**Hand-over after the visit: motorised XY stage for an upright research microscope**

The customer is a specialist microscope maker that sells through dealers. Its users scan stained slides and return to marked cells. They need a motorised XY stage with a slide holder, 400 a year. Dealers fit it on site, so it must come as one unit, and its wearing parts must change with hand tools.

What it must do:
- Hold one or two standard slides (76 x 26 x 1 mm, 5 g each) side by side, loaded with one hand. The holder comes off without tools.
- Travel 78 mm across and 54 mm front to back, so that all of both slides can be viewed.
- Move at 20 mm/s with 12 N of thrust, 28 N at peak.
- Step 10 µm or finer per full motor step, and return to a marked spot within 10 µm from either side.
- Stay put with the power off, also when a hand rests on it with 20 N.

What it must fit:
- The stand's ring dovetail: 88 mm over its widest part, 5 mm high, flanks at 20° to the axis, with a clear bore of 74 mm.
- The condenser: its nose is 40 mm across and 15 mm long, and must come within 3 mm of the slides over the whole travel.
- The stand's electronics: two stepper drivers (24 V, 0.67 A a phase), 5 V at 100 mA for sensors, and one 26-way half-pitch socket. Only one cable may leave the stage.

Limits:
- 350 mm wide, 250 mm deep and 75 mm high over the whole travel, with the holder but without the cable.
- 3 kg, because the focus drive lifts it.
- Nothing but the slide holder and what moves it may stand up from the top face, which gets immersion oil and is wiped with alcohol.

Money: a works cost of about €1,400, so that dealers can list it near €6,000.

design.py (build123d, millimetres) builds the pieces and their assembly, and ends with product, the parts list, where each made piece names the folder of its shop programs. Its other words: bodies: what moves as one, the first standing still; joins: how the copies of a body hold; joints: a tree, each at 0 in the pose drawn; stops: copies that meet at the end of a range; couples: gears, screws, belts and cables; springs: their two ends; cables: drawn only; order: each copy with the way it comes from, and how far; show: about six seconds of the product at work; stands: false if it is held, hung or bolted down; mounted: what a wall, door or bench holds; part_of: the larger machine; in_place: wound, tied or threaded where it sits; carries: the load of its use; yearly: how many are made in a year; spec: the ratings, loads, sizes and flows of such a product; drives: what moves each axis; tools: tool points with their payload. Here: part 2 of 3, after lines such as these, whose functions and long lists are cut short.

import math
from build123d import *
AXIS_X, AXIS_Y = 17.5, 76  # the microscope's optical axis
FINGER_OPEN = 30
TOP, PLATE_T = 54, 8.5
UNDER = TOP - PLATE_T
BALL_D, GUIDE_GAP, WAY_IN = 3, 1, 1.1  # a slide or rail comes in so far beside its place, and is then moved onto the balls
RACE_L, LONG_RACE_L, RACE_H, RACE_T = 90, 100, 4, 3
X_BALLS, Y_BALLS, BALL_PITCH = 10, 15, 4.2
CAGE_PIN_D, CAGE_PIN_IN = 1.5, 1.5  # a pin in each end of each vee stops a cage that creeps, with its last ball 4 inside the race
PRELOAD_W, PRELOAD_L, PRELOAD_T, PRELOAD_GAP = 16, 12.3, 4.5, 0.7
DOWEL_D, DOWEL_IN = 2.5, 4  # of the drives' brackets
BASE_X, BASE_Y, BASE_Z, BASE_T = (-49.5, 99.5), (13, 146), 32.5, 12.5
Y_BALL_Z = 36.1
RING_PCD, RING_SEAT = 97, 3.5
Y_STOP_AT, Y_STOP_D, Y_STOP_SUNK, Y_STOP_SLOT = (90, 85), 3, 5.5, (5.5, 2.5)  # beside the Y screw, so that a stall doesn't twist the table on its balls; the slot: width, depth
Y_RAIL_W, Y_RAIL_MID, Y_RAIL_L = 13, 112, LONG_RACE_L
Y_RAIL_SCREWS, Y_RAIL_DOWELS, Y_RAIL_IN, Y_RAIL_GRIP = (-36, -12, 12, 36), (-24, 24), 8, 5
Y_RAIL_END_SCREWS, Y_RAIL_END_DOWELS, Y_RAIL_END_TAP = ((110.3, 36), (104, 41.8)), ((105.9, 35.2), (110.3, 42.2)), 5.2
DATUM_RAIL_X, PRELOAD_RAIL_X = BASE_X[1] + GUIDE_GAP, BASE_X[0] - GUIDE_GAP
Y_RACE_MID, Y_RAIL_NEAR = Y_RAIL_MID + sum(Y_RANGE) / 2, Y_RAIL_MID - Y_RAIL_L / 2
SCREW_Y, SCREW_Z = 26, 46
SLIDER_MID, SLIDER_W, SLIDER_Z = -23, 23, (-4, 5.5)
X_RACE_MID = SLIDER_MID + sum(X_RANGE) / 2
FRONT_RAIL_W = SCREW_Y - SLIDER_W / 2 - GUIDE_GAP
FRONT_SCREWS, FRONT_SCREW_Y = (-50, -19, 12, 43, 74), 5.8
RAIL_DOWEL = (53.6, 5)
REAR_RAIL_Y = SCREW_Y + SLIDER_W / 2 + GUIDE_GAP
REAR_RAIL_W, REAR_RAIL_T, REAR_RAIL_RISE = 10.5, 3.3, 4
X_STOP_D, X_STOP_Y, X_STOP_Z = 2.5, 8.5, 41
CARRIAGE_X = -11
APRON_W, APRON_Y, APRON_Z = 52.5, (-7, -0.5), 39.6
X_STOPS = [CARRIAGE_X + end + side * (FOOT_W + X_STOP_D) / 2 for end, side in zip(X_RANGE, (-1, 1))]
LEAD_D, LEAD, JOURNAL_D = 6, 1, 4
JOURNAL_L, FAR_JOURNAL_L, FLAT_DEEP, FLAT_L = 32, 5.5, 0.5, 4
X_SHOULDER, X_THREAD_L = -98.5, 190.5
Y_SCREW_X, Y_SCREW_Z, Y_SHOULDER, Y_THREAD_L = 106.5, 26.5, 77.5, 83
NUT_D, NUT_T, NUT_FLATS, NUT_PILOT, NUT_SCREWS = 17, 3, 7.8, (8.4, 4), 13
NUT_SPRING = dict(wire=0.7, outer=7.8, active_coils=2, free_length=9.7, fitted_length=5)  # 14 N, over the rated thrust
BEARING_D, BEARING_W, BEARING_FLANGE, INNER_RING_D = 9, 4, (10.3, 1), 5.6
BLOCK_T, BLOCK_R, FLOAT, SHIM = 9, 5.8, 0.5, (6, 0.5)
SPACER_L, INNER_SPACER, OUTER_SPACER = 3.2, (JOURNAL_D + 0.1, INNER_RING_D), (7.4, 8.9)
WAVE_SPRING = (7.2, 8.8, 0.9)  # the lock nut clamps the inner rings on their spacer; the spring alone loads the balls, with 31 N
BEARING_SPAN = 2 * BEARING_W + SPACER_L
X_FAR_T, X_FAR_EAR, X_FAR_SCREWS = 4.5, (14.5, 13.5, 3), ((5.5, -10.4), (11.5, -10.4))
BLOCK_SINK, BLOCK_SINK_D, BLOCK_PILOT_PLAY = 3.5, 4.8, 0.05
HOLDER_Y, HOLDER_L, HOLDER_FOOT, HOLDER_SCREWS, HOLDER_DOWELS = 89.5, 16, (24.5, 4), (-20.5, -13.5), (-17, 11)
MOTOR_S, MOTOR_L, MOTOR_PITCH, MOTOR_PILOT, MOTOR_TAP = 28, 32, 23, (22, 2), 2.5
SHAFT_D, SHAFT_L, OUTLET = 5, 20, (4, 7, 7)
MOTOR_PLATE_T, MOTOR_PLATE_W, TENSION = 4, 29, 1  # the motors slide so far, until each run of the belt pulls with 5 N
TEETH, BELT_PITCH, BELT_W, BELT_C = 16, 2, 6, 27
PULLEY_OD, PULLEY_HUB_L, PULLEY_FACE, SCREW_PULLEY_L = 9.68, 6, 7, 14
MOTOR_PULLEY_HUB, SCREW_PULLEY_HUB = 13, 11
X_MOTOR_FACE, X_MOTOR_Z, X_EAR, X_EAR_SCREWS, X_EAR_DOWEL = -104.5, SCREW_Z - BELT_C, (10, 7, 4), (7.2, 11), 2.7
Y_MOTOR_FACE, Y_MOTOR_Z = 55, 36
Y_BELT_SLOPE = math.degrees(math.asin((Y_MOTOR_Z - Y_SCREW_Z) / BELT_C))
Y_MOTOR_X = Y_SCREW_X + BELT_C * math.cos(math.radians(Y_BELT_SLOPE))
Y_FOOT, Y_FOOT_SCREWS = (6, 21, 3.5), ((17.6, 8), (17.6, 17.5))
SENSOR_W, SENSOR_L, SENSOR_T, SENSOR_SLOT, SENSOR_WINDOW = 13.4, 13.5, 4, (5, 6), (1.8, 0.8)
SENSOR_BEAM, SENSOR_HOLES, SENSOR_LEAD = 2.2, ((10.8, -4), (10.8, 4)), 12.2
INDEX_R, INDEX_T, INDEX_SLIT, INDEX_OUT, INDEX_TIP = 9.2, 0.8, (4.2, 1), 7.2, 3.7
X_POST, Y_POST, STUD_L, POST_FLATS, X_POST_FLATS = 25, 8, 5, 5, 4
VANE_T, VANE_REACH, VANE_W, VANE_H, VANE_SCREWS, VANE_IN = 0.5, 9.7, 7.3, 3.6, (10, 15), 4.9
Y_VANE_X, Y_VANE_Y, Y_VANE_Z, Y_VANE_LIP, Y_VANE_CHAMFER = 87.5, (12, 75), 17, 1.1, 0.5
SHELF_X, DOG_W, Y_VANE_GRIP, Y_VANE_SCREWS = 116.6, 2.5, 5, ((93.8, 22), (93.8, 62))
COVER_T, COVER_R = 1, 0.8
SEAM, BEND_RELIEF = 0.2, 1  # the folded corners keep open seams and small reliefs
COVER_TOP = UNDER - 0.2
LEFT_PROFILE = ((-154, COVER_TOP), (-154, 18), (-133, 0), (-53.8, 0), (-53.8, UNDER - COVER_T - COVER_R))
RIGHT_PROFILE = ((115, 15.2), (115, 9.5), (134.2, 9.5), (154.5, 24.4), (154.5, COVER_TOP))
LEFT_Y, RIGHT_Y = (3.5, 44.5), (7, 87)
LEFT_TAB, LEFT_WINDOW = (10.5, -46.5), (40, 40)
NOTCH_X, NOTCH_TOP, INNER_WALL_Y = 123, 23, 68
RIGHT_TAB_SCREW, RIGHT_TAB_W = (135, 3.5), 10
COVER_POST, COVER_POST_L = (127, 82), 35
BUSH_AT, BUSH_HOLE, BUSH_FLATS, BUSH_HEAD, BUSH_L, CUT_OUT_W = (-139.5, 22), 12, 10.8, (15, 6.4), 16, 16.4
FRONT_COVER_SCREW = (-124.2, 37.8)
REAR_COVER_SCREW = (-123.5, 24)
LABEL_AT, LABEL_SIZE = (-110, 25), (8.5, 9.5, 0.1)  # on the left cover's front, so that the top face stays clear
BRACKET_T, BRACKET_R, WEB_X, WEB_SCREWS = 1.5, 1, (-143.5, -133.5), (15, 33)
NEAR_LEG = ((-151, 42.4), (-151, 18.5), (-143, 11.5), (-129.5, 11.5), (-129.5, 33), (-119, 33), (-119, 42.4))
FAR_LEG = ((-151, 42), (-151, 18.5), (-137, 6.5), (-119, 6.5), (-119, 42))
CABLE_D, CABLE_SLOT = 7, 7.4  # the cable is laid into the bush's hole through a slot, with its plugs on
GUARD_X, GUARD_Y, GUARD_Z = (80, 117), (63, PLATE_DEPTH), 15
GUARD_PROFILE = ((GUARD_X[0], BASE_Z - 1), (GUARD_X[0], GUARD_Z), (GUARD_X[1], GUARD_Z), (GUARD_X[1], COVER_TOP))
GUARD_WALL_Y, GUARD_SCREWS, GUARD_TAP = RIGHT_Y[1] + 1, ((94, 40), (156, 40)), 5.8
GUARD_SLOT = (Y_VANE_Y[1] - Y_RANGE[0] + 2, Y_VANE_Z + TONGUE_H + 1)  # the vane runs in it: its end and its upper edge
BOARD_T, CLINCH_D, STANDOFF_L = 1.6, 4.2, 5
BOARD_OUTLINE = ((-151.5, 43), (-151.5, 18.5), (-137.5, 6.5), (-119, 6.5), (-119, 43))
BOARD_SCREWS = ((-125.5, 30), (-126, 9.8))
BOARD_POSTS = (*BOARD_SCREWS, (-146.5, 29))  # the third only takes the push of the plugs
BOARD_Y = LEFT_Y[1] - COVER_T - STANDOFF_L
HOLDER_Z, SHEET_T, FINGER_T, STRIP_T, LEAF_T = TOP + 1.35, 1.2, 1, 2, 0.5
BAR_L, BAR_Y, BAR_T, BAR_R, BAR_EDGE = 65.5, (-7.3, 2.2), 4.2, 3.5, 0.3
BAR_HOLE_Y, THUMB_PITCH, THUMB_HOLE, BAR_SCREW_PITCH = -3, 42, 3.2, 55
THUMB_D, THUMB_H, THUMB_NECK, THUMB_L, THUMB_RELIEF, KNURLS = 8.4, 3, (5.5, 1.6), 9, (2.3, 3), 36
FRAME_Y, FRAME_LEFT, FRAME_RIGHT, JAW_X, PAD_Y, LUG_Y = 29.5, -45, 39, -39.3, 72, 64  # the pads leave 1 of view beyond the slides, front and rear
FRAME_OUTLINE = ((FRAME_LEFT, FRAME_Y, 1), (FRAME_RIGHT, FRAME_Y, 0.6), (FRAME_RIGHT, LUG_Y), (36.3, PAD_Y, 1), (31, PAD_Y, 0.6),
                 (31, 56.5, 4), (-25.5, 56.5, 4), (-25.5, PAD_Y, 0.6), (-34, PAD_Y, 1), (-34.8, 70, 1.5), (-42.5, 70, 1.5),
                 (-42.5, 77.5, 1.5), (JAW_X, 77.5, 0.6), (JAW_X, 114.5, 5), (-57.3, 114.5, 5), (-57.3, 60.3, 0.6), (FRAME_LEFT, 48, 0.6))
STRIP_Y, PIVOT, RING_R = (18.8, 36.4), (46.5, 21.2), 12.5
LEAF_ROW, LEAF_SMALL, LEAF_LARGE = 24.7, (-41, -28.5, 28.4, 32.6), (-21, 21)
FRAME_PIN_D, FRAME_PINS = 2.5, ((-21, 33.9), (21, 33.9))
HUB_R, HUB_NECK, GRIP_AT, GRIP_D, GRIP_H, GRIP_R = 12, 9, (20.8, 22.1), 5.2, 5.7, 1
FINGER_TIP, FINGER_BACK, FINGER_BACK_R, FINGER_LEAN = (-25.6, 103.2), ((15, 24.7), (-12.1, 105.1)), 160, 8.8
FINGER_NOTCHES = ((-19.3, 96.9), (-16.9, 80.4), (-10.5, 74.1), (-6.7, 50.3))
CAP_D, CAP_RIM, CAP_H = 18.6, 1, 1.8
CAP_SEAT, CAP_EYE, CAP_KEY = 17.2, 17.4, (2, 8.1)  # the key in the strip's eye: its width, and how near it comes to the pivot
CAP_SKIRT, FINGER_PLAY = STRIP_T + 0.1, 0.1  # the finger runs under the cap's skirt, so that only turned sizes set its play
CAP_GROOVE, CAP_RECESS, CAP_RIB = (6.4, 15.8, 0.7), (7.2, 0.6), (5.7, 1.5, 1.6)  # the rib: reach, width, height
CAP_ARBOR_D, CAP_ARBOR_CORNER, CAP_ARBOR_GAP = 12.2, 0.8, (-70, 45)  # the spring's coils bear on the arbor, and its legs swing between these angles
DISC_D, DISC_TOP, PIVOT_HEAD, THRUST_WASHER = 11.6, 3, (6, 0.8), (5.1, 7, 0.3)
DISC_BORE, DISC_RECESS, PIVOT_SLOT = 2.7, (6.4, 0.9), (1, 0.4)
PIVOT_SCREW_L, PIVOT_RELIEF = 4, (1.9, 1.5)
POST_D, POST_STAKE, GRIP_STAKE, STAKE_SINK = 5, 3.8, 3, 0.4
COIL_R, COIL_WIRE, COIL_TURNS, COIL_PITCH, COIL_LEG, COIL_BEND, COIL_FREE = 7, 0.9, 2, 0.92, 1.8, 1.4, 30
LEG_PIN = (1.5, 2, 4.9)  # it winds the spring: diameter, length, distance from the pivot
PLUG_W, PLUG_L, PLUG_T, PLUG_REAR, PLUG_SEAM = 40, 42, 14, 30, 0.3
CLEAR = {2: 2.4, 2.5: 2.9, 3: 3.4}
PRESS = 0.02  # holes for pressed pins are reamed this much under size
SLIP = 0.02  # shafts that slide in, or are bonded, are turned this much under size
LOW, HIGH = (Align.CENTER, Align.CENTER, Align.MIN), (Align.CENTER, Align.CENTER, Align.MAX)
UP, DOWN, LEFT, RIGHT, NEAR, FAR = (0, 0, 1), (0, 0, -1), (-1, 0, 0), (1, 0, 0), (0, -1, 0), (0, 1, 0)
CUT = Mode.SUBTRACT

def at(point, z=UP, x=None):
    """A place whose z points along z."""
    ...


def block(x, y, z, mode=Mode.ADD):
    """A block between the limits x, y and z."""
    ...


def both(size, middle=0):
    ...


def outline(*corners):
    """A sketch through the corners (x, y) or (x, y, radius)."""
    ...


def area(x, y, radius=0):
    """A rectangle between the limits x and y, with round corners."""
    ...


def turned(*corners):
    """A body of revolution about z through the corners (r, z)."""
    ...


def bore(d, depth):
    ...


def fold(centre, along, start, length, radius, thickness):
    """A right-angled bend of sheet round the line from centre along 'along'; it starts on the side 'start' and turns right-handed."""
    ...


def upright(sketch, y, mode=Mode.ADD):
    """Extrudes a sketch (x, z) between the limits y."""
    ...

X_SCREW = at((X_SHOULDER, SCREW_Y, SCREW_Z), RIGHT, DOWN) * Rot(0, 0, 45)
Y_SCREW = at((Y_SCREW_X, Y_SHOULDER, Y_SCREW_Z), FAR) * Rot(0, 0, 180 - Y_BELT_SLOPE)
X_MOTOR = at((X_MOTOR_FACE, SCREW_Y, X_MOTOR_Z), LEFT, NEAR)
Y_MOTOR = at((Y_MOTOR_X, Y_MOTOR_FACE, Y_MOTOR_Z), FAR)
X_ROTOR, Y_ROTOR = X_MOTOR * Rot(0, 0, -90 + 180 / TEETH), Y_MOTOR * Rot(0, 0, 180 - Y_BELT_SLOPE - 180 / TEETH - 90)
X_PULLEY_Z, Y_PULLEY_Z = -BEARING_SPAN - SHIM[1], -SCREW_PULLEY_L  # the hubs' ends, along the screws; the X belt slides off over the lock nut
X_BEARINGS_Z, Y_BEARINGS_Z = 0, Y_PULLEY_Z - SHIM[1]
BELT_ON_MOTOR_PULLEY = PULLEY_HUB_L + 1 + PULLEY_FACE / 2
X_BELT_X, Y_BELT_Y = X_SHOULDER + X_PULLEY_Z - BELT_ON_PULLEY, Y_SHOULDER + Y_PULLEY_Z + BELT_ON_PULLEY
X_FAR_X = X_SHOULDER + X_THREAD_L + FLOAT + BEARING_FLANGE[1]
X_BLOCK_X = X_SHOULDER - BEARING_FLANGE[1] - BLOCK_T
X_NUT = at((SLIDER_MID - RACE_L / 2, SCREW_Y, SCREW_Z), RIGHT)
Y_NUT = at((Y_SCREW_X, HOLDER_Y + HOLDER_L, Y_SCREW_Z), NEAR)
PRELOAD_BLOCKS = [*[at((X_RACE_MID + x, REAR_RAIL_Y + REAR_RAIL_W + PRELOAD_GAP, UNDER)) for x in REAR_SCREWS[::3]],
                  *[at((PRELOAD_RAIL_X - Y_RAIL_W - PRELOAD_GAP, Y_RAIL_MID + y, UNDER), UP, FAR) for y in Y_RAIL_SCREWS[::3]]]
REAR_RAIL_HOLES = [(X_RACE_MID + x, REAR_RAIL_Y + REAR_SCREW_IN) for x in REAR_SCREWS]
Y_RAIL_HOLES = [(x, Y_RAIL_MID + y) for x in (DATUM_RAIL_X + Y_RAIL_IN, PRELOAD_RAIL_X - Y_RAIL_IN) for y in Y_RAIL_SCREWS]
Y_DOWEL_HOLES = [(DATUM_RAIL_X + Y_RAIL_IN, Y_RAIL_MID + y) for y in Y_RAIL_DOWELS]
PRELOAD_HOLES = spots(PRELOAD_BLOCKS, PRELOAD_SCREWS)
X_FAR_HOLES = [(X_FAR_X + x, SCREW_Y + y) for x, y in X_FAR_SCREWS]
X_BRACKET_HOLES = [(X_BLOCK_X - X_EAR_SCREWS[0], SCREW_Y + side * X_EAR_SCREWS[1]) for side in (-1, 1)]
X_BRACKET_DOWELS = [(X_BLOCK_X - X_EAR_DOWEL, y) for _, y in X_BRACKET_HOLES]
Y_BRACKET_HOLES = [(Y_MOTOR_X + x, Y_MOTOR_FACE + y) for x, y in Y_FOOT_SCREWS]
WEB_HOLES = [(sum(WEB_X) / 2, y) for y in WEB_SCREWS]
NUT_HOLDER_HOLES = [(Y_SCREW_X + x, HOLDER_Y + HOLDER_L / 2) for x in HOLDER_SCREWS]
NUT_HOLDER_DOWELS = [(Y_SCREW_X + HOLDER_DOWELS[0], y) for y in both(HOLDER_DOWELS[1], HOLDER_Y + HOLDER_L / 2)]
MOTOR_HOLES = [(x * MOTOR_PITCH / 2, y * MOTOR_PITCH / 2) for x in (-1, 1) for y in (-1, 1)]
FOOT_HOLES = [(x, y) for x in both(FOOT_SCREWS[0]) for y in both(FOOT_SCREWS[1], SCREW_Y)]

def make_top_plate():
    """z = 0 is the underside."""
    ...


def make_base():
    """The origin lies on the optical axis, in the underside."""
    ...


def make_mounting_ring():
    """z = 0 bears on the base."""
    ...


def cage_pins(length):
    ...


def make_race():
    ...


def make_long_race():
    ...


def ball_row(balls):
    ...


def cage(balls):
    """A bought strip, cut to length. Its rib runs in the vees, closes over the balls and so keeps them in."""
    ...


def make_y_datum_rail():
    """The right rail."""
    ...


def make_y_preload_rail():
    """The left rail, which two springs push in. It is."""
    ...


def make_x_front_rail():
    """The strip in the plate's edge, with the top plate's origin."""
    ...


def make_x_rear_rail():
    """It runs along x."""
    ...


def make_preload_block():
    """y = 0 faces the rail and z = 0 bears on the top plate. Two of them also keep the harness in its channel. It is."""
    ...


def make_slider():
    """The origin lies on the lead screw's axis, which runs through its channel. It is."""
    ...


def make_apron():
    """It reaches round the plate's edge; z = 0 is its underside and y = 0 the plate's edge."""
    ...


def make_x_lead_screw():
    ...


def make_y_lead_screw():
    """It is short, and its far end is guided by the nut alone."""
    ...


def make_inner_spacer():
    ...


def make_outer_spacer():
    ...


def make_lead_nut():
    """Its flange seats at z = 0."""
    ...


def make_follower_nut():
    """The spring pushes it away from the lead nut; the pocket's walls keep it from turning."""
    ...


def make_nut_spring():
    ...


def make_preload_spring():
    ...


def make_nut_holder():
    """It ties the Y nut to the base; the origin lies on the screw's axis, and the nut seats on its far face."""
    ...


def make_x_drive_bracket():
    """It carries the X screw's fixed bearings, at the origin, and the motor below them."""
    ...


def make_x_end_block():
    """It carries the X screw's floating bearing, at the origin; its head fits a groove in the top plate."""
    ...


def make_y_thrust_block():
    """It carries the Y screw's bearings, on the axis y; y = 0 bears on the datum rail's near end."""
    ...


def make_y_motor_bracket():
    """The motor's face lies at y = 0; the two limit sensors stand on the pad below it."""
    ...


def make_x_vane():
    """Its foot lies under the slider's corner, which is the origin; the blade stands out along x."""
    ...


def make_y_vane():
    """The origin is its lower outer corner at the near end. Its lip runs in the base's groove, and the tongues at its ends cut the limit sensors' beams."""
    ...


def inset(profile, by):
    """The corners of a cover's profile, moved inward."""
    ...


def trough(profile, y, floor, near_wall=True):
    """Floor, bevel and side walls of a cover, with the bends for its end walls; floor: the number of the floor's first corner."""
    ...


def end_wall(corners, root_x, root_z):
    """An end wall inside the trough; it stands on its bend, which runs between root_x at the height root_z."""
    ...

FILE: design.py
def make_left_cover():
    """It is drawn in the stage's own x and y, with its floor at z = 0."""
    side, zone = LEFT_PROFILE[-1][0], COVER_R + COVER_T
    with BuildPart() as cover:
        root = trough(LEFT_PROFILE, LEFT_Y, 2)
        edge = inset(LEFT_PROFILE, COVER_T + SEAM)
        wall = end_wall([*edge[:-1], (edge[-1][0], COVER_TOP)], *root)
        with BuildSketch() as cut_out:  # the cover comes off downward, past the cable's bush
            with Locations((BUSH_AT[0], BUSH_AT[1] + 20)):
                SlotCenterToCenter(40, CUT_OUT_W, rotation=90)
        upright(wall - cut_out.sketch, (LEFT_Y[0], LEFT_Y[0] + COVER_T))
        upright(wall, (LEFT_Y[1] - COVER_T, LEFT_Y[1]))
        block((side - COVER_T, side), (LEFT_TAB[0], LEFT_WINDOW[0]), (LEFT_WINDOW[1], TOP), CUT)  # the slider passes here
        fold((side + COVER_R, LEFT_Y[0], UNDER - zone), FAR, LEFT, LEFT_TAB[0] - LEFT_Y[0], COVER_R, COVER_T)
        block((side + COVER_R, LEFT_TAB[1]), (LEFT_Y[0], LEFT_TAB[0]), (UNDER - COVER_T, UNDER))
        with Locations(at((FRONT_COVER_SCREW[0], LEFT_Y[0], FRONT_COVER_SCREW[1]), NEAR), at((REAR_COVER_SCREW[0], LEFT_Y[1], REAR_COVER_SCREW[1]), FAR)):
            bore(CLEAR[3], COVER_T)
        with Locations((FRONT_SCREWS[0], FRONT_SCREW_Y, UNDER)):
            bore(CLEAR[2.5], COVER_T)
    return cover.part


def make_right_cover():
    """It is drawn in the stage's own coordinates. The Y vane's tongues run in the slot of its inner side."""
    (side, lip), zone = RIGHT_PROFILE[0], COVER_R + COVER_T
    with BuildPart() as cover:
        root = trough(RIGHT_PROFILE, RIGHT_Y, 1)
        edge = inset(RIGHT_PROFILE, COVER_T + SEAM)
        wall = end_wall([(side + zone, COVER_TOP), (side + zone, NOTCH_TOP), (NOTCH_X, NOTCH_TOP), (NOTCH_X, lip), *edge], *root)
        tab_x = both(RIGHT_TAB_W, RIGHT_TAB_SCREW[0])
        tab_room = [area(both(RIGHT_TAB_W + 2 * BEND_RELIEF, RIGHT_TAB_SCREW[0]), (UNDER - zone, TOP)),
                    *[area(both(BEND_RELIEF, x), (UNDER - zone - 0.5, TOP)) for x in both(RIGHT_TAB_W + BEND_RELIEF, RIGHT_TAB_SCREW[0])]]
        upright(wall - tab_room, (RIGHT_Y[0], RIGHT_Y[0] + COVER_T))
        upright(wall, (RIGHT_Y[1] - COVER_T, RIGHT_Y[1]))
        fold((side + zone, RIGHT_Y[0] + zone, NOTCH_TOP), UP, LEFT, COVER_TOP - NOTCH_TOP, COVER_R, COVER_T)
        block((side, side + COVER_T), (RIGHT_Y[0] + zone, INNER_WALL_Y), (NOTCH_TOP, COVER_TOP))
        fold((tab_x[0], RIGHT_Y[0] - COVER_R, UNDER - zone), RIGHT, FAR, RIGHT_TAB_W, COVER_R, COVER_T)
        block(tab_x, (0.6, RIGHT_Y[0] - COVER_R), (UNDER - COVER_T, UNDER))
        with Locations((*RIGHT_TAB_SCREW, UNDER), (*COVER_POST, RIGHT_PROFILE[1][1] + COVER_T)):
            bore(CLEAR[2.5], COVER_T)
    return cover.part


def make_y_guard():
    """A trough that keeps fingers and dirt from the Y screw, its nut and its pulley. It is drawn in the stage's own coordinates."""
    cut_x = (RIGHT_PROFILE[0][0] - 0.5, GUARD_X[1])
    with BuildPart() as guard:
        root = trough(GUARD_PROFILE, GUARD_Y, 1, near_wall=False)
        edge = inset(GUARD_PROFILE, COVER_T + SEAM)
        upright(end_wall([*edge[:-1], (edge[-1][0], edge[0][1])], *root), (GUARD_Y[1] - COVER_T, GUARD_Y[1]))
        block(cut_x, (GUARD_Y[0], GUARD_WALL_Y), (GUARD_Z, UNDER), CUT)  # the right cover stands here
        block(cut_x, (GUARD_Y[0], GUARD_SLOT[0]), (GUARD_Z, GUARD_SLOT[1]), CUT)
        with Locations(*[at((GUARD_X[1], y, z), RIGHT) for y, z in GUARD_SCREWS]):
            bore(CLEAR[2.5], COVER_T)
    return guard.part


def make_cable_bracket():
    """A stirrup under the left wing: the near leg holds the cable's bush, the far leg the junction board."""
    t, r = BRACKET_T, BRACKET_R
    near, far, root = LEFT_Y[0] + COVER_T, LEFT_Y[1] - COVER_T, UNDER - r - t
    with BuildPart() as bracket:
        block(WEB_X, (near + r + t, far - r - t), (UNDER - t, UNDER))
        fold((WEB_X[0], near + r + t, root), RIGHT, UP, WEB_X[1] - WEB_X[0], r, t)
        fold((WEB_X[0], far - r - t, root), RIGHT, FAR, WEB_X[1] - WEB_X[0], r, t)
        for corners, y in ((NEAR_LEG, (near, near + t)), (FAR_LEG, (far - t, far))):
            upright(outline(*[(*p, 1.5) for p in corners]) + area(WEB_X, (root - 5, root)), y)
        with BuildSketch(Plane.XZ.offset(-near)), Locations(BUSH_AT):
            Circle(BUSH_HOLE / 2)
            Rectangle(BUSH_HOLE, BUSH_FLATS, mode=Mode.INTERSECT)
            Rectangle(CABLE_SLOT, BUSH_HOLE, align=(Align.CENTER, Align.MAX))
        extrude(amount=-t, mode=CUT)
        with Locations(*[(*p, UNDER) for p in WEB_HOLES]):
            bore(CLEAR[3], t)
        with Locations(at((FRONT_COVER_SCREW[0], near, FRONT_COVER_SCREW[1]), NEAR), at((REAR_COVER_SCREW[0], far, REAR_COVER_SCREW[1]), FAR)):
            bore(CLINCH_D, t)
        with Locations(*[at((x, far, z), FAR) for x, z in BOARD_POSTS]):
            bore(CLINCH_D, t)
    return bracket.part


def make_junction_board():
    """The origin lies in line with the cable's bush."""
    with BuildPart() as board:
        extrude(outline(*[(x - BUSH_AT[0], z - BUSH_AT[1]) for x, z in BOARD_OUTLINE]), BOARD_T)
        with Locations(*[(x - BUSH_AT[0], z - BUSH_AT[1]) for x, z in BOARD_SCREWS]):
            Hole(1.35)
    return board.part


# Slide holder

def make_holder_bar():
    with BuildPart() as bar:
        extrude(area(both(BAR_L), BAR_Y, BAR_R), BAR_T)
        chamfer(bar.edges().group_by(Axis.Z)[-1], BAR_EDGE)
        with Locations(*[(x, BAR_HOLE_Y) for x in both(THUMB_PITCH)]):
            Hole(THUMB_HOLE / 2)
        with Locations(*[(x, BAR_HOLE_Y) for x in both(BAR_SCREW_PITCH)]):
            Hole(1.25)
    return bar.part


def make_holder_leaf():
    """A springy sheet from the bar to the backing strip; it keeps the frame low on the plate."""
    half, rear, front = BAR_L / 2 - 1, FRAME_Y - 0.5, STRIP_Y[0] + 0.7
    with BuildPart() as leaf:
        with BuildSketch():
            add(outline((-half, BAR_Y[0] + 1, 3), (half, BAR_Y[0] + 1, 3), (half, BAR_Y[1] - 1, 1), (half - 7, BAR_Y[1] - 1, 1), (half - 7, front, 1),
                        (PIVOT[0], front), (PIVOT[0], rear), (FRAME_LEFT + 1, rear, 1), (FRAME_LEFT + 1, front + 2, 1), (-38.5, front + 2), (-38.5, front),
                        (7 - half, front, 1), (7 - half, BAR_Y[1] - 1, 1), (-half, BAR_Y[1] - 1, 1)))
            with Locations(PIVOT):
                Circle(HUB_R + 0.4, mode=CUT)
            add(area((PIVOT[0] - HUB_R + 1, PIVOT[0] + 1), (0, FRAME_Y)), mode=CUT)
            for d, places in ((THUMB_HOLE, [(x, BAR_HOLE_Y) for x in both(THUMB_PITCH)]), (2.7, [(x, BAR_HOLE_Y) for x in both(BAR_SCREW_PITCH)]),
                              (2.2, [(x, LEAF_ROW) for x in LEAF_SMALL]), (2.7, [(x, LEAF_ROW) for x in LEAF_LARGE])):
                with Locations(*places):
                    Circle(d / 2, mode=CUT)
        extrude(amount=LEAF_T)
    return leaf.part


def make_holder_frame():
    """Two pads and the jaw locate a slide of 76 x 26 (ISO 8037), or two side by side."""
    with BuildPart() as frame:
        extrude(outline(*FRAME_OUTLINE), SHEET_T)
        with Locations(*FRAME_PINS):
            Hole(FRAME_PIN_D / 2)
    return frame.part


def make_backing_strip():
    with BuildPart() as strip:
        with BuildSketch() as plan:
            add(outline((FRAME_LEFT, STRIP_Y[0], 4), (PIVOT[0], STRIP_Y[0]), (PIVOT[0] + RING_R, PIVOT[1]), (PIVOT[0] + RING_R, STRIP_Y[1], RING_R),
                        (FRAME_LEFT, STRIP_Y[1], 2)))
            with Locations(PIVOT):
                Circle(RING_R)
            fillet(plan.vertices().sort_by_distance((PIVOT[0] - RING_R, STRIP_Y[0], 0))[0], 2)
            with Locations(PIVOT):
                Circle(CAP_EYE / 2, mode=CUT)
                add(area(both(CAP_KEY[0]), (CAP_KEY[1], CAP_D / 2)))
        extrude(amount=STRIP_T)
        for d, places in ((2, [(x, LEAF_ROW) for x in LEAF_SMALL]), (2.5, [(x, LEAF_ROW) for x in LEAF_LARGE]), (FRAME_PIN_D - PRESS, FRAME_PINS)):
            with Locations(*places):
                Hole(d / 2)
    return strip.part


def polar(radius, angle):
    return radius * math.cos(math.radians(angle)), radius * math.sin(math.radians(angle))


def make_finger():
    """It turns about the origin. Its two notches take the corner of one slide or of two; shut, it lies against the frame's lug."""
    lug = Vector(FRAME_RIGHT - PIVOT[0], LUG_Y - PIVOT[1])
    along = Vector(polar(1, 90 + FINGER_LEAN))
    step = 180 - math.degrees(math.asin((FRAME_Y - PIVOT[1]) / HUB_R)) + FINGER_OPEN  # this step meets the frame when the finger is open
    tail_r = GRIP_D / 2 + 0.2
    side = math.degrees(math.atan2(GRIP_AT[1], GRIP_AT[0]) - math.acos((HUB_R - tail_r) / math.hypot(*GRIP_AT)))
    tail_side, tail_top = Vector(GRIP_AT) + Vector(polar(tail_r, side)), Vector(GRIP_AT) + Vector(0, tail_r)
    with BuildPart() as finger:
        with BuildSketch() as plan:
            with BuildLine():
                Polyline((0, 0), polar(HUB_R, step))
                CenterArc((0, 0), HUB_R, step, 360 + side - step)
                Line(polar(HUB_R, side), tail_side)
                RadiusArc(tail_side, tail_top, -tail_r)
                Line(tail_top, (FINGER_BACK[0][0], tail_top.Y))
                RadiusArc((FINGER_BACK[0][0], tail_top.Y), FINGER_BACK[1], -FINGER_BACK_R)
                Polyline(FINGER_BACK[1], FINGER_TIP, *FINGER_NOTCHES, lug + 5.2 * along, lug - 37 * along, (0, 0))
            make_face()
            Circle(HUB_NECK)
            for corner, radius in (((FINGER_BACK[0][0], tail_top.Y), 3), (FINGER_BACK[1], 2), (FINGER_TIP, 0.3)):
                fillet(plan.vertices().sort_by_distance((*corner, 0))[0], radius)
        extrude(amount=FINGER_T)
        with Locations(LEG_PIN_AT):
            Hole((LEG_PIN[0] - PRESS) / 2)
        for place, d in (((0, 0), POST_STAKE), (GRIP_AT, GRIP_STAKE)):
            with Locations(at((*place, 0), DOWN)):
                CounterSinkHole(d / 2, d / 2 + STAKE_SINK, FINGER_T, 90)
    return finger.part


def make_pivot_cap():
    """It is keyed and bonded in the strip's eye, up to z = 0, and houses the spring, which winds round its arbor and bears on its rib; the post turns in its boss."""
    seat, low, (reach, wide, high), rib_face = CAP_SEAT / 2, -CAP_SKIRT, CAP_RIB, COIL_BEND - COIL_WIRE / 2
    with BuildSketch() as arbor:
        Circle(CAP_ARBOR_D / 2)
        add(outline((0, 0), *[polar(CAP_D, angle) for angle in CAP_ARBOR_GAP]), mode=CUT)
        Circle(CAP_GROOVE[0] / 2)
        fillet(arbor.edges().filter_by(GeomType.LINE).vertices(), CAP_ARBOR_CORNER)
    with BuildPart() as cap:
        turned((POST_D / 2, low), (seat - 0.2, low), (seat, low + 0.2), (seat, 0), (CAP_D / 2, 0), (CAP_D / 2, CAP_RIM), (DISC_D / 2 + 0.2, CAP_H),
               (CAP_RECESS[0] / 2, CAP_H), (CAP_RECESS[0] / 2, CAP_H - CAP_RECESS[1]), (POST_D / 2, CAP_H - CAP_RECESS[1]))
        with BuildSketch(Plane.XY.offset(low)):
            Circle(CAP_GROOVE[1] / 2)
            add(arbor.sketch, mode=CUT)
        extrude(amount=CAP_GROOVE[2] - low, mode=CUT)
        block((POST_D / 2 + 0.3, reach), (rib_face - wide, rib_face), (CAP_GROOVE[2] - high, CAP_GROOVE[2]))
        block(both(CAP_KEY[0] + 0.2), (CAP_GROOVE[1] / 2 - 1, CAP_D / 2), (low, 0), CUT)
    return cap.part


DISC_SEAT = CAP_H - CAP_RECESS[1] + THRUST_WASHER[2]
DISC_RIM, PIVOT_SCREW_Z = CAP_H + 0.1 - DISC_SEAT, DISC_TOP - DISC_RECESS[1]
POST_H = CAP_SKIRT + FINGER_PLAY + DISC_SEAT
COIL_Z = COIL_WIRE / 2 + 0.05
LEG_PIN_AT = (LEG_PIN[2], (COIL_WIRE + LEG_PIN[0]) / 2 - COIL_BEND)


def make_pivot_disc():
    """z = 0 bears on the post and, through the washer, hangs the finger in the cap."""
    top, step = DISC_TOP - DISC_SEAT, THRUST_WASHER[1] / 2
    with BuildPart() as disc:
        turned((0, 0), (step, 0), (step, DISC_RIM), (DISC_D / 2, DISC_RIM), (DISC_D / 2, DISC_RIM + 0.5), (DISC_RECESS[0] / 2 + 0.6, top), (0, top))
        with Locations((0, 0, top)):
            CounterBoreHole(DISC_BORE / 2, DISC_RECESS[0] / 2, DISC_RECESS[1])
    return disc.part


def make_pivot_screw():
    r, high, root, relief = PIVOT_HEAD[0] / 2, PIVOT_HEAD[1], PIVOT_RELIEF[0] / 2, -PIVOT_RELIEF[1]
    with BuildPart() as screw:
        turned((0, -PIVOT_SCREW_L), (root, -PIVOT_SCREW_L), (1.25, 1.25 - root - PIVOT_SCREW_L), (1.25, relief), (root, relief), (root, 0), (r, 0),
               (r, high - 0.2), (r - 0.2, high), (0, high))
        block(both(PIVOT_SLOT[0]), both(2 * r), (high - PIVOT_SLOT[1], high), CUT)
    return screw.part


def stake_end(d, staked, bore_d=0):
    """The spigot that goes through the finger: spread into its countersink, or as turned."""
    r = d / 2
    if staked:
        return (r + STAKE_SINK, -FINGER_T), (r, STAKE_SINK - FINGER_T), (r, 0)
    spare = STAKE_SINK ** 2 * (r + STAKE_SINK / 3) / (r ** 2 - (bore_d / 2) ** 2)
    return (r, -FINGER_T - round(spare, 2)), (r, 0)


def make_pivot_post(staked=True):
    """It is."""
    r, end = POST_D / 2 - 0.02, stake_end(POST_STAKE, staked, 2.5)
    with BuildPart() as post:
        turned((1.25, end[0][1]), *end, (r, 0), (r, POST_H - 0.2), (r - 0.2, POST_H), (1.25, POST_H))
    return post.part


def make_grip_pin(staked=True):
    end = stake_end(GRIP_STAKE, staked)
    with BuildPart() as pin:
        turned((0, end[0][1]), *end, (GRIP_D / 2, 0), (GRIP_D / 2, GRIP_H, GRIP_R), (0, GRIP_H))
    return pin.part


def finger_spring_path():
    """From the leg that lies on the finger, z = 0 being the finger's top, round the coils to the leg in the cap; both legs point inward."""
    coil = Helix(COIL_PITCH, COIL_PITCH * COIL_TURNS, COIL_R, (0, 0, COIL_Z))
    ends = []
    for point, way in ((coil @ 0, -(coil % 0)), (coil @ 1, coil % 1)):
        out = Vector(-point.X, -point.Y).normalized()
        knee = point + (way + out) * COIL_BEND
        ends.append([Edge.make_tangent_arc(point, way, knee), Edge.make_line(knee, knee + out * COIL_LEG)])
    return ends[0], coil.edge(), ends[1]


def make_finger_spring():
    """It is."""
    lower, coil, upper = finger_spring_path()
    path = Wire([*lower[::-1], coil, *upper])
    with BuildPart() as spring:
        with BuildSketch(Plane(path @ 0, z_dir=path % 0)):
            Circle(COIL_WIRE / 2)
        sweep(path=path)
    return spring.part


def make_thumb_screw():
    r, neck, top = THUMB_D / 2, THUMB_NECK[1], THUMB_NECK[1] + THUMB_H
    root, relief = THUMB_RELIEF[0] / 2, -THUMB_RELIEF[1]
    with BuildPart() as screw:
        turned((0, -THUMB_L), (root, -THUMB_L), (1.5, 1.5 - root - THUMB_L), (1.5, relief), (root, relief), (root, 0), (THUMB_NECK[0] / 2, 0), (THUMB_NECK[0] / 2, neck),
               (r - 0.3, neck), (r, neck + 0.3), (r, top - 0.3), (r - 0.3, top), (0, top))
        with BuildSketch(Plane.XY.offset(neck)), PolarLocations(r, KNURLS):
            Rectangle(0.3, 0.3, rotation=45)
        extrude(amount=THUMB_H, mode=CUT)
    return screw.part


# Bought parts

def make_motor_stator():
    """The flange lies at z = 0 and the shaft points to +z; the lead leaves the outlet on the +x side, toward the flange."""
    with BuildPart() as stator:
        Box(MOTOR_S, MOTOR_S, MOTOR_L, align=HIGH)
        chamfer(stator.edges().filter_by(Axis.Z), 2.5)
        Cylinder(MOTOR_PILOT[0] / 2, MOTOR_PILOT[1], align=LOW)
        block((MOTOR_S / 2, MOTOR_S / 2 + OUTLET[0]), both(5, OUTLET[1]), (-MOTOR_L, OUTLET[2] - MOTOR_L))
        Hole(SHAFT_D / 2 + 0.04)
        with Locations((0, 0, -7)):
            bore(15.4, MOTOR_L - 15)
        with Locations(*MOTOR_HOLES):
            bore(2.5, MOTOR_TAP)
    return stator.part

ROTOR_END = -MOTOR_L - INDEX_OUT + INDEX_T / 2


def make_motor_rotor():
    with BuildPart() as rotor:
        r = SHAFT_D / 2
        turned((0, ROTOR_END), (r, ROTOR_END), (r, 8.1 - MOTOR_L), (7.5, 8.1 - MOTOR_L), (7.5, -7.1), (r, -7.1), (r, SHAFT_L - 0.3), (r - 0.3, SHAFT_L), (0, SHAFT_L))
        block((r - FLAT_DEEP, r), both(SHAFT_D), (5, SHAFT_L), CUT)
        with Locations(at((0, 0, ROTOR_END), DOWN)):
            bore(2.5, 6.5)
    return rotor.part


def pulley(shaft, hub, teeth_z, flanged):
    """The hub's end lies at z = 0; the set screws point along x and y."""
    with BuildPart() as wheel:
        Cylinder(hub / 2, teeth_z[0], align=LOW)
        with BuildSketch(Plane.XY.offset(teeth_z[0])):
            Circle(PULLEY_OD / 2)
            with PolarLocations(PULLEY_OD / 2, TEETH):
                add(outline((0.3, 0.75), (-0.5, 0.52), (-0.75, 0.22), (-0.75, -0.22), (-0.5, -0.52), (0.3, -0.75)), mode=CUT)
        extrude(amount=teeth_z[1] - teeth_z[0])
        if flanged:
            with Locations((0, 0, teeth_z[1])):
                Cylinder(hub / 2, 1, align=LOW)
        Hole(shaft / 2)
        with Locations(at((hub / 2, 0, PULLEY_HUB_L / 2), RIGHT), at((0, hub / 2, PULLEY_HUB_L / 2), FAR)):
            bore(3, hub / 2)
    return wheel.part


def make_motor_pulley():
    return pulley(SHAFT_D, MOTOR_PULLEY_HUB, (PULLEY_HUB_L + 1, PULLEY_HUB_L + 1 + PULLEY_FACE), True)


def make_screw_pulley():
    return pulley(JOURNAL_D, SCREW_PULLEY_HUB, (PULLEY_HUB_L, SCREW_PULLEY_L), False)


def make_belt():
    """The motor's pulley turns about the origin, the screw's about x = BELT_C."""
    r = TEETH * BELT_PITCH / (2 * math.pi)
    half = BELT_C + math.pi * r

    def point(s, out):
        side, s = (1, s) if s < half else (-1, s - half)
        x, y = polar(r + out, 90 - math.degrees(max(s - BELT_C, 0) / r))
        return BELT_C / 2 + side * (x + min(s, BELT_C) - BELT_C / 2), side * y

    tooth = ((-0.62, -0.27), (-0.44, -0.72), (-0.2, -0.96), (0.2, -0.96), (0.44, -0.72), (0.62, -0.27))
    with BuildPart() as belt:
        with BuildSketch():
            with Locations((BELT_C / 2, 0)):
                SlotCenterToCenter(BELT_C, 2 * r + 0.75)
            add(outline(*[point((k + 0.5) * BELT_PITCH + u, out) for k in range(round(2 * half / BELT_PITCH)) for u, out in tooth]), mode=CUT)
        extrude(amount=BELT_W / 2, both=True)
    return belt.part


def make_bearing_outer_ring():
    """The flange's outer face lies at z = 0."""
    (d, t), shield = BEARING_FLANGE, INNER_RING_D / 2 + 0.04
    with BuildPart() as ring:
        turned((3.7, 0), (d / 2, 0), (d / 2, -t), (BEARING_D / 2, -t), (BEARING_D / 2, 0.2 - BEARING_W), (BEARING_D / 2 - 0.2, -BEARING_W),
               (3.7, -BEARING_W), (3.7, 0.3 - BEARING_W), (shield, 0.3 - BEARING_W), (shield, -0.3), (3.7, -0.3))
    return ring.part


def ring(inner, outer, thickness, align=LOW):
    with BuildPart() as piece:
        Cylinder(outer / 2, thickness, align=align)
        Hole(inner / 2)
    return piece.part


def sensor(window):
    """A slotted optical sensor: the fork's tips lie at x = 0, and its lead leaves the +y side. window: its slit's sizes along x and z."""
    with BuildPart() as fork:
        block((0, SENSOR_L), both(SENSOR_W), both(SENSOR_T))
        block((0, SENSOR_SLOT[1]), both(SENSOR_SLOT[0]), both(SENSOR_T), CUT)
        block(both(window[0], SENSOR_BEAM), both(SENSOR_SLOT[0] + 0.6), both(window[1]), CUT)
        with Locations(*SENSOR_HOLES):
            Hole(1.35)
    return fork.part


def make_socket(ways, sizes):
    pitch, width, high, _ = sizes
    with BuildPart() as socket:
        Box((ways + 1) * pitch, width, high, align=LOW)
        block(both((ways + 1) * pitch - 0.8), both(width - 0.9), (1, high), CUT)
        block(both(pitch), (0, width), (1, high), CUT)  # keyway
    return socket.part


def make_lead_plug(ways, sizes):
    pitch, width, high, mated = sizes
    with BuildPart() as plug:
        block(both((ways + 1) * pitch - 0.76), both(width - 0.86), (1, high))
        block(both(pitch - 0.1), (0, width / 2), (1, high))  # key
        block(both((ways + 1) * pitch), both(width - 0.86), (high, mated))
    return plug.part


def make_bush():
    """The head seats on the outside of the panel, at z = 0; the flats face along y."""
    tail, r = BUSH_L - BUSH_HEAD[1], BUSH_HOLE / 2
    with BuildPart() as bush:
        turned((0, -tail), (r - 0.9, -tail), (r + 0.5, -BRACKET_T - 0.1), (r - 0.1, -BRACKET_T - 0.1), (r - 0.1, 0), (0, 0))
        Box(2 * BUSH_HOLE, BUSH_FLATS - 0.2, 2 * BUSH_L, mode=Mode.INTERSECT)
        with BuildSketch():
            Circle(BUSH_HEAD[0] / 2)
            Rectangle(BUSH_HEAD[0], BUSH_FLATS + 2.4, mode=Mode.INTERSECT)
        extrude(amount=BUSH_HEAD[1])
        fillet(bush.faces().sort_by(Axis.Z)[-1].edges(), 1.2)
        Hole(CABLE_D / 2)
        for x in both(CABLE_D):  # the joint of its clamping half
            block(both(0.3, x), (1, BUSH_HOLE), (1.5, BUSH_HEAD[1]), CUT)
    return bush.part


def make_plug_shell():
    """The cable enters at the origin and the contacts point along y."""
    w, rear = PLUG_W / 2, PLUG_REAR / 2
    half = ((rear, 0, 0.8), (rear, 10), (rear - 1.5, 10), (rear - 1.5, 17), (w, 22, 1), (w, PLUG_L, 0.8))
    plan = outline(*half, *[(-c[0], *c[1:]) for c in half[::-1]])
    seam = plan - offset(plan, -PLUG_SEAM)
    with BuildPart() as shell:
        extrude(plan, PLUG_T / 2, both=True)
        extrude(seam, PLUG_SEAM / 2, both=True, mode=CUT)  # between the two halves
        block(both(PLUG_W), both(0.5, PLUG_L - 7), both(2 * PLUG_SEAM, PLUG_T / 2), CUT)  # the seam of the front band
        block((6, 11), (0, 3), both(1.2), CUT)
        for x in both(PLUG_REAR - 3):  # the windows behind the latches
            block(both(5, x), (10.5, 16.5), both(PLUG_T - 3), CUT)
        with Locations(at((0, 0, 0), NEAR)):
            bore(CABLE_D + 0.8, 8)
        with Locations(*[at((x, 10, -PLUG_T / 2), DOWN) for x in both(15)]):
            bore(5.2, 2.4)
            bore(2.5, 10)
    return shell.part


def make_plug_latch():
    """One of the two buttons that free the plug."""
    rear = PLUG_REAR / 2
    with BuildPart() as latch:
        extrude(outline((rear, 1), (rear + 1.8, 1, 0.6), (rear + 1.8, 10), (PLUG_W / 2 - 1, 14), (PLUG_W / 2 - 1, 19), (rear + 1.2, 17.5), (rear + 1.2, 10), (rear, 9.5)), 4, both=True)
    return latch.part


def make_plug_nose():
    with BuildPart() as nose:
        upright(outline((-11.5, 3.2, 1.2), (-10.3, -3.2, 1.2), (10.3, -3.2, 1.2), (11.5, 3.2, 1.2)), (PLUG_L, PLUG_L + 6))
        block(both(18), (PLUG_L + 1, PLUG_L + 6), both(2.4), CUT)
    return nose.part


def make_label():
    with BuildPart() as label:
        extrude(area(both(LABEL_SIZE[0]), both(LABEL_SIZE[1]), 1), LABEL_SIZE[2])
    return label.part


def shank(d, length):
    return (0, -length), (0.38 * d, -length), (d / 2, 0.12 * d - length)


def hexagon(across, z, depth, mode=CUT):
    with BuildSketch(Plane.XY.offset(z)) as sketch:
        RegularPolygon(across / 2, 6, major_radius=False)
    extrude(sketch.sketch, depth, mode=mode)


KEY = {2: 1.5, 2.5: 2, 3: 2.5}


def cap_screw(d, length):
    head = {2: 3.8, 2.5: 4.5, 3: 5.5}[d] / 2
    with BuildPart() as screw:
        turned(*shank(d, length), (d / 2, 0), (head, 0), (head, 0.9 * d), (head - 0.1 * d, d), (0, d))
        hexagon(KEY[d], d, -0.55 * d)
    return screw.part


def button_screw(d, length):
    head, high = {2.5: (2.35, 1.4), 3: (2.85, 1.65)}[d]
    with BuildPart() as screw:
        turned(*shank(d, length), (d / 2, 0), (head, 0), (head, 0.4 * high, 0.3), (0.42 * head, high), (0, high))
        hexagon(KEY[d] - 0.5, high, -0.8 * high)
    return screw.part


def countersunk_screw(d, length):
    with BuildPart() as screw:
        turned(*shank(d, length), (d / 2, -0.62 * d), (1.12 * d, 0), (0, 0))
        hexagon(KEY[d] - 0.5, 0, -1.1)
    return screw.part


def thin_head_screw(d, length):
    with BuildPart() as screw:
        turned(*shank(d, length), (d / 2, 0), (0.875 * d, 0), (0.875 * d, 0.5), (0, 0.5))
        hexagon(d / 2, 0.5, -1)
    return screw.part


def pan_screw(d, length, washer=(0, 0)):
    """A pan head with a cross recess; washer: the diameter and thickness of a captive washer under it."""
    head, high = {2.5: (2.5, 2.1), 3: (2.8, 2.4)}[d]
    seat, top = washer[1], washer[1] + high
    under = ((washer[0] / 2, 0), (washer[0] / 2, seat - 0.1), (head - 0.4, seat - 0.1), (head - 0.4, seat)) if seat else ()
    with BuildPart() as screw:
        turned(*shank(d, length), (d / 2, 0), *under, (head, seat), (head, top, 0.55 * high), (0, top))
        with Locations((0, 0, top)):
            for turn in (0, 90):
                Box(d, 0.22 * d, 0.6 * high, rotation=(0, 0, turn), align=HIGH, mode=CUT)
    return screw.part


def set_screw(d, length):
    with BuildPart() as screw:
        turned(*shank(d, length), (d / 2, 0), (0, 0))
        hexagon(d / 2, 0, -min(d, length / 2))
    return screw.part


def dowel(d, length):
    with BuildPart() as pin:
        Cylinder(d / 2, length, align=LOW)
        chamfer(pin.edges().filter_by(GeomType.CIRCLE), d / 10)
    return pin.part


def lock_nut():
    with BuildPart() as nut:
        hexagon(7, 0, 3.2, Mode.ADD)
        turned((0, 3.2), (3.3, 3.2), (3.3, 4.5), (2.8, 5), (0, 5))
        Hole(2)
    return nut.part


def clinch_nut():
    """A self-clinching nut M3: its body stands on z = 0, and its shank lies in the sheet."""
    with BuildPart() as nut:
        turned((1.5, -0.9), (CLINCH_D / 2, -0.9), (CLINCH_D / 2, 0), (3.15, 0), (3.15, 1.5), (1.5, 1.5))
    return nut.part


def post(length, across=POST_FLATS):
    """A hexagon standoff M2.5: the stud points to -z."""
    with BuildPart() as standoff:
        hexagon(across, 0, length, Mode.ADD)
        turned(*shank(2.5, STUD_L), (1.25, 0), (0, 0))
        with Locations((0, 0, length)):
            bore(2.5, 6)
    return standoff.part


def ball():
    with BuildPart() as piece:
        Sphere(BALL_D / 2)
    return piece.part


# Places of the guides and of the holder
Y_TRACKS = [BASE_X[1] + GUIDE_GAP / 2, BASE_X[0] - GUIDE_GAP / 2]
X_TRACKS = both(SLIDER_W + GUIDE_GAP, SCREW_Y)
X_CAGE_MID, Y_CAGE_MID = (SLIDER_MID + X_RACE_MID) / 2, (Y_RAIL_MID + Y_RACE_MID) / 2
LONG_RACES = [at((BASE_X[1], Y_RACE_MID, Y_BALL_Z), RIGHT), at((BASE_X[0], Y_RACE_MID, Y_BALL_Z), LEFT),
              at((DATUM_RAIL_X, Y_RAIL_MID, Y_BALL_Z), LEFT), at((PRELOAD_RAIL_X, Y_RAIL_MID, Y_BALL_Z), RIGHT)]
RACES = [at((X_RACE_MID, FRONT_RAIL_W, SCREW_Z), FAR), at((X_RACE_MID, REAR_RAIL_Y, SCREW_Z), NEAR),
         *[at((SLIDER_MID, y, SCREW_Z), way) for y, way in zip(both(SLIDER_W, SCREW_Y), (NEAR, FAR))]]
X_CAGES, Y_CAGES = [at((X_CAGE_MID, y, SCREW_Z), FAR) for y in X_TRACKS], [at((x, Y_CAGE_MID, Y_BALL_Z), RIGHT) for x in Y_TRACKS]
X_PAIR, Y_PAIR = X_SCREW * Pos(0, 0, X_BEARINGS_Z), Y_SCREW * Pos(0, 0, Y_BEARINGS_Z)
BEARINGS = [X_PAIR, X_PAIR * at((0, 0, -BEARING_SPAN), DOWN), X_SCREW * at((0, 0, X_THREAD_L + FLOAT), DOWN), Y_PAIR, Y_PAIR * at((0, 0, -BEARING_SPAN), DOWN)]
SPACERS = [pair * at((0, 0, -BEARING_W), DOWN) for pair in (X_PAIR, Y_PAIR)]
STACK = BEARING_SPAN + SCREW_PULLEY_L + 2 * SHIM[1]
SCREW_PULLEYS = [X_SCREW * at((0, 0, X_PULLEY_Z), DOWN), Y_SCREW * Pos(0, 0, Y_PULLEY_Z)]
MOTOR_PULLEYS = [X_ROTOR * Pos(0, 0, X_MOTOR_FACE - X_BELT_X - BELT_ON_MOTOR_PULLEY), Y_ROTOR * Pos(0, 0, Y_BELT_Y - Y_MOTOR_FACE - BELT_ON_MOTOR_PULLEY)]
BELTS = [at((X_BELT_X, SCREW_Y, X_MOTOR_Z), RIGHT, UP), at((Y_MOTOR_X, Y_BELT_Y, Y_MOTOR_Z), FAR) * Rot(0, 0, 180 - Y_BELT_SLOPE)]
X_VANES = [at((SLIDER_MID + side * RACE_L / 2, SCREW_Y + side * SLIDER_W / 2, SCREW_Z + SLIDER_Z[0]), UP, way) for side, way in ((-1, LEFT), (1, RIGHT))]
HOLDER = Pos(CARRIAGE_X, 0, HOLDER_Z)
CAP = HOLDER * Pos(*PIVOT, STRIP_T)
FINGER_TOP = CAP * Pos(0, 0, -CAP_SKIRT - FINGER_PLAY)
BOARD_TOP = BOARD_Y - BOARD_T
COVER_FLOOR = RIGHT_PROFILE[1][1]
COVER_SCREWS = [at((x, y, z), way) for (x, z), y, way in zip((FRONT_COVER_SCREW, REAR_COVER_SCREW), LEFT_Y, (NEAR, FAR))]


def below(points, depth):
    """Places for screws that go up into the top plate through something depth thick."""
    return [at((*p, UNDER - depth), DOWN) for p in points]


def on_board(points):
    return [at((x, BOARD_TOP, z), NEAR) for x, z in points]


if __name__ == "__main__":
    steel_ball, side_sensor, cage_pin, bracket_dowel = ball(), sensor(SENSOR_WINDOW), ring(0.9, CAGE_PIN_D, RACE_T), dowel(DOWEL_D, 8)
    button_5, button_6, button_8, tab_screw = button_screw(2.5, 5), button_screw(2.5, 6), button_screw(2.5, 8), pan_screw(2.5, 6, (5.1, 0.6))
    assembly = Compound(children=[
        Location((AXIS_X, AXIS_Y, BASE_Z)) * make_base(),  # Base-1
        Location((AXIS_X, AXIS_Y, BASE_Z)) * make_mounting_ring(),  # Mounting ring-1
        *[Location((AXIS_X, AXIS_Y, BASE_Z + RING_SEAT)) * place * cap_screw(3, 8) for place in PolarLocations(RING_PCD / 2, 4).locations],  # Ring screw
        Location((*Y_STOP_AT, BASE_Z + BASE_T - Y_STOP_SUNK)) * dowel(Y_STOP_D, 8),  # Y stop pin-1
        Location((Y_VANE_X, Y_VANE_Y[0], Y_VANE_Z)) * make_y_vane(),  # Y vane-1
        *[at((*p, BASE_Z - Y_VANE_GRIP), DOWN) * cap_screw(3, 10) for p in Y_VANE_SCREWS],  # Y vane screw
        Location((Y_SCREW_X, HOLDER_Y, Y_SCREW_Z)) * make_nut_holder(),  # Nut holder-1
        *[at((*p, BASE_Z - HOLDER_FOOT[1]), DOWN) * cap_screw(3, 10) for p in NUT_HOLDER_HOLES],  # Nut holder screw
        *[at((*p, BASE_Z + DOWEL_IN), DOWN) * bracket_dowel for p in NUT_HOLDER_DOWELS],  # Nut holder dowel
        Location((0, 0, UNDER)) * make_top_plate(),  # Top plate-1
        at((LABEL_AT[0], LEFT_Y[0], LABEL_AT[1]), NEAR) * make_label(),  # Warning label-1
        *[place * make_race() for place in RACES],  # Race
        *[place * make_long_race() for place in LONG_RACES],  # Long race
        *[place * Pos(*p) * cage_pin for places, length in ((RACES, RACE_L), (LONG_RACES, LONG_RACE_L)) for place in places for p in cage_pins(length)],  # Cage pin
        Location((DATUM_RAIL_X, Y_RAIL_MID, UNDER)) * make_y_datum_rail(),  # Y datum rail-1
        Location((PRELOAD_RAIL_X, Y_RAIL_MID, UNDER), (0, 0, 180)) * make_y_preload_rail(),  # Y preload rail-1
        *[place * cap_screw(3, 10) for place in below(Y_RAIL_HOLES, Y_RAIL_GRIP)],  # Y rail screw
        *[Location((*p, UNDER - 4)) * dowel(3, 8) for p in Y_DOWEL_HOLES],  # Y rail dowel
        *[place * cage(Y_BALLS) for place in Y_CAGES],  # Y cage
        *[Location((x, Y_CAGE_MID + y, Y_BALL_Z)) * steel_ball for x in Y_TRACKS for y in ball_row(Y_BALLS)],  # Y ball
        Location((0, 0, UNDER)) * make_x_front_rail(),  # X front rail-1
        *[place * button_6 for place in below([(x, FRONT_SCREW_Y) for x in FRONT_SCREWS[1:]], 0)],  # Front rail screw
        Location((*RAIL_DOWEL, UNDER - 0.5)) * dowel(3, 8),  # Front rail dowel-1
        *[Location((x, X_STOP_Y, X_STOP_Z)) * dowel(X_STOP_D, 8) for x in X_STOPS],  # X stop pin
        Location((X_RACE_MID, REAR_RAIL_Y, UNDER)) * make_x_rear_rail(),  # X rear rail-1
        *[place * button_8 for place in below(REAR_RAIL_HOLES, REAR_RAIL_T)],  # Rear rail screw
        *[place * make_preload_block() for place in PRELOAD_BLOCKS],  # Preload block
        *[place * button_screw(2.5, 10) for place in below(PRELOAD_HOLES, PRELOAD_T)],  # Preload block screw
        *[place * at((0, -PRELOAD_GAP, -PRELOAD_T / 2), FAR) * make_preload_spring() for place in PRELOAD_BLOCKS],  # Preload spring
        *[place * cage(X_BALLS) for place in X_CAGES],  # X cage
        *[at((X_CAGE_MID + x, y, SCREW_Z), UP, FAR) * steel_ball for y in X_TRACKS for x in ball_row(X_BALLS)],  # X ball
        Location((SLIDER_MID, SCREW_Y, SCREW_Z)) * make_slider(),  # Slider-1
        Location((CARRIAGE_X, 0, APRON_Z)) * make_apron(),  # Apron-1
        *[at((CARRIAGE_X + x, y, APRON_Z), DOWN) * countersunk_screw(2.5, 6) for x, y in FOOT_HOLES],  # Apron screw
        *[place * make_x_vane() for place in X_VANES],  # X vane
        *[place * at((-x, -VANE_IN, -VANE_T), DOWN) * thin_head_screw(2, 4) for place in X_VANES for x in VANE_SCREWS],  # X vane screw
        X_SCREW * make_x_lead_screw(),  # X lead screw-1
        Y_SCREW * make_y_lead_screw(),  # Y lead screw-1
        *[place * make_lead_nut() for place in (X_NUT, Y_NUT)],  # Lead nut
        *[place * at((x, 0, -NUT_T), DOWN) * cap_screw(2, 8) for place in (X_NUT, Y_NUT) for x in both(NUT_SCREWS)],  # Nut screw
        *[place * Pos(0, 0, NUT_PILOT[1]) * make_nut_spring() for place in (X_NUT, Y_NUT)],  # Nut spring
        *[place * Pos(0, 0, NUT_PILOT[1] + NUT_SPRING["fitted_length"]) * make_follower_nut() for place in (X_NUT, Y_NUT)],  # Follower nut
        *[place * make_bearing_outer_ring() for place in BEARINGS],  # Bearing outer ring
        *[place * ring(JOURNAL_D, INNER_RING_D, BEARING_W, HIGH) for place in BEARINGS],  # Bearing inner ring
        *[place * make_inner_spacer() for place in SPACERS],  # Inner spacer
        *[place * make_outer_spacer() for place in SPACERS],  # Outer spacer
        *[place * Pos(0, 0, SPACER_L) * ring(*WAVE_SPRING, HIGH) for place in SPACERS],  # Wave spring
        *[screw * Pos(0, 0, z) * ring(JOURNAL_D + 0.1, *SHIM) for screw, first in ((X_SCREW, BEARING_SPAN), (Y_SCREW, SCREW_PULLEY_L)) for z in (-first - SHIM[1], -STACK)],  # Shim
        *[screw * at((0, 0, -STACK), DOWN) * lock_nut() for screw in (X_SCREW, Y_SCREW)],  # Lock nut
        *[place * make_screw_pulley() for place in SCREW_PULLEYS],  # Screw pulley
        *[place * make_motor_pulley() for place in MOTOR_PULLEYS],  # Motor pulley
        *[place * at((d / 2 - FLAT_DEEP + 4, 0, PULLEY_HUB_L / 2), RIGHT) * set_screw(3, 4) for places, d in ((SCREW_PULLEYS, JOURNAL_D), (MOTOR_PULLEYS, SHAFT_D)) for place in places],  # Pulley screw
        *[place * at((0, d / 2 + 3, PULLEY_HUB_L / 2), FAR) * set_screw(3, 3) for places, d in ((SCREW_PULLEYS, JOURNAL_D - SLIP), (MOTOR_PULLEYS, SHAFT_D)) for place in places],  # Short pulley screw
        *[place * make_belt() for place in BELTS],  # Belt
        Location((X_BLOCK_X, SCREW_Y, SCREW_Z)) * make_x_drive_bracket(),  # X drive bracket-1
        *[place * cap_screw(3, 8) for place in below(X_BRACKET_HOLES, X_EAR[2])],  # X bracket screw
        *[Location((*p, UNDER - X_EAR[2])) * bracket_dowel for p in X_BRACKET_DOWELS],  # X bracket dowel
        Location((X_FAR_X, SCREW_Y, SCREW_Z)) * make_x_end_block(),  # X end block-1
        *[place * button_8 for place in below(X_FAR_HOLES, X_FAR_EAR[2])],  # X end block screw
        Location((Y_SCREW_X, Y_RAIL_NEAR, Y_SCREW_Z)) * make_y_thrust_block(),  # Y thrust block-1
        *[at((x, Y_RAIL_NEAR - BLOCK_T + BLOCK_SINK, z), NEAR) * cap_screw(2.5, 10) for x, z in Y_RAIL_END_SCREWS],  # Y thrust block screw
        *[at((x, Y_RAIL_NEAR - BLOCK_T, z), FAR) * dowel(DOWEL_D, 12) for x, z in Y_RAIL_END_DOWELS],  # Y thrust block dowel
        Location() * make_y_guard(),  # Y guard-1
        *[at((GUARD_X[1], y, z), RIGHT) * button_6 for y, z in GUARD_SCREWS],  # Y guard screw
        Location((Y_MOTOR_X, Y_MOTOR_FACE, Y_MOTOR_Z)) * make_y_motor_bracket(),  # Y motor bracket-1
        *[place * button_8 for place in below(Y_BRACKET_HOLES, Y_FOOT[2])],  # Y bracket screw
        *[place * make_motor_stator() for place in (X_MOTOR, Y_MOTOR)],  # Motor stator
        *[place * make_motor_rotor() for place in (X_ROTOR, Y_ROTOR)],  # Motor rotor
        *[place * Pos(*p, MOTOR_PLATE_T) * button_6 for place in (X_MOTOR, Y_MOTOR) for p in MOTOR_HOLES],  # Motor screw
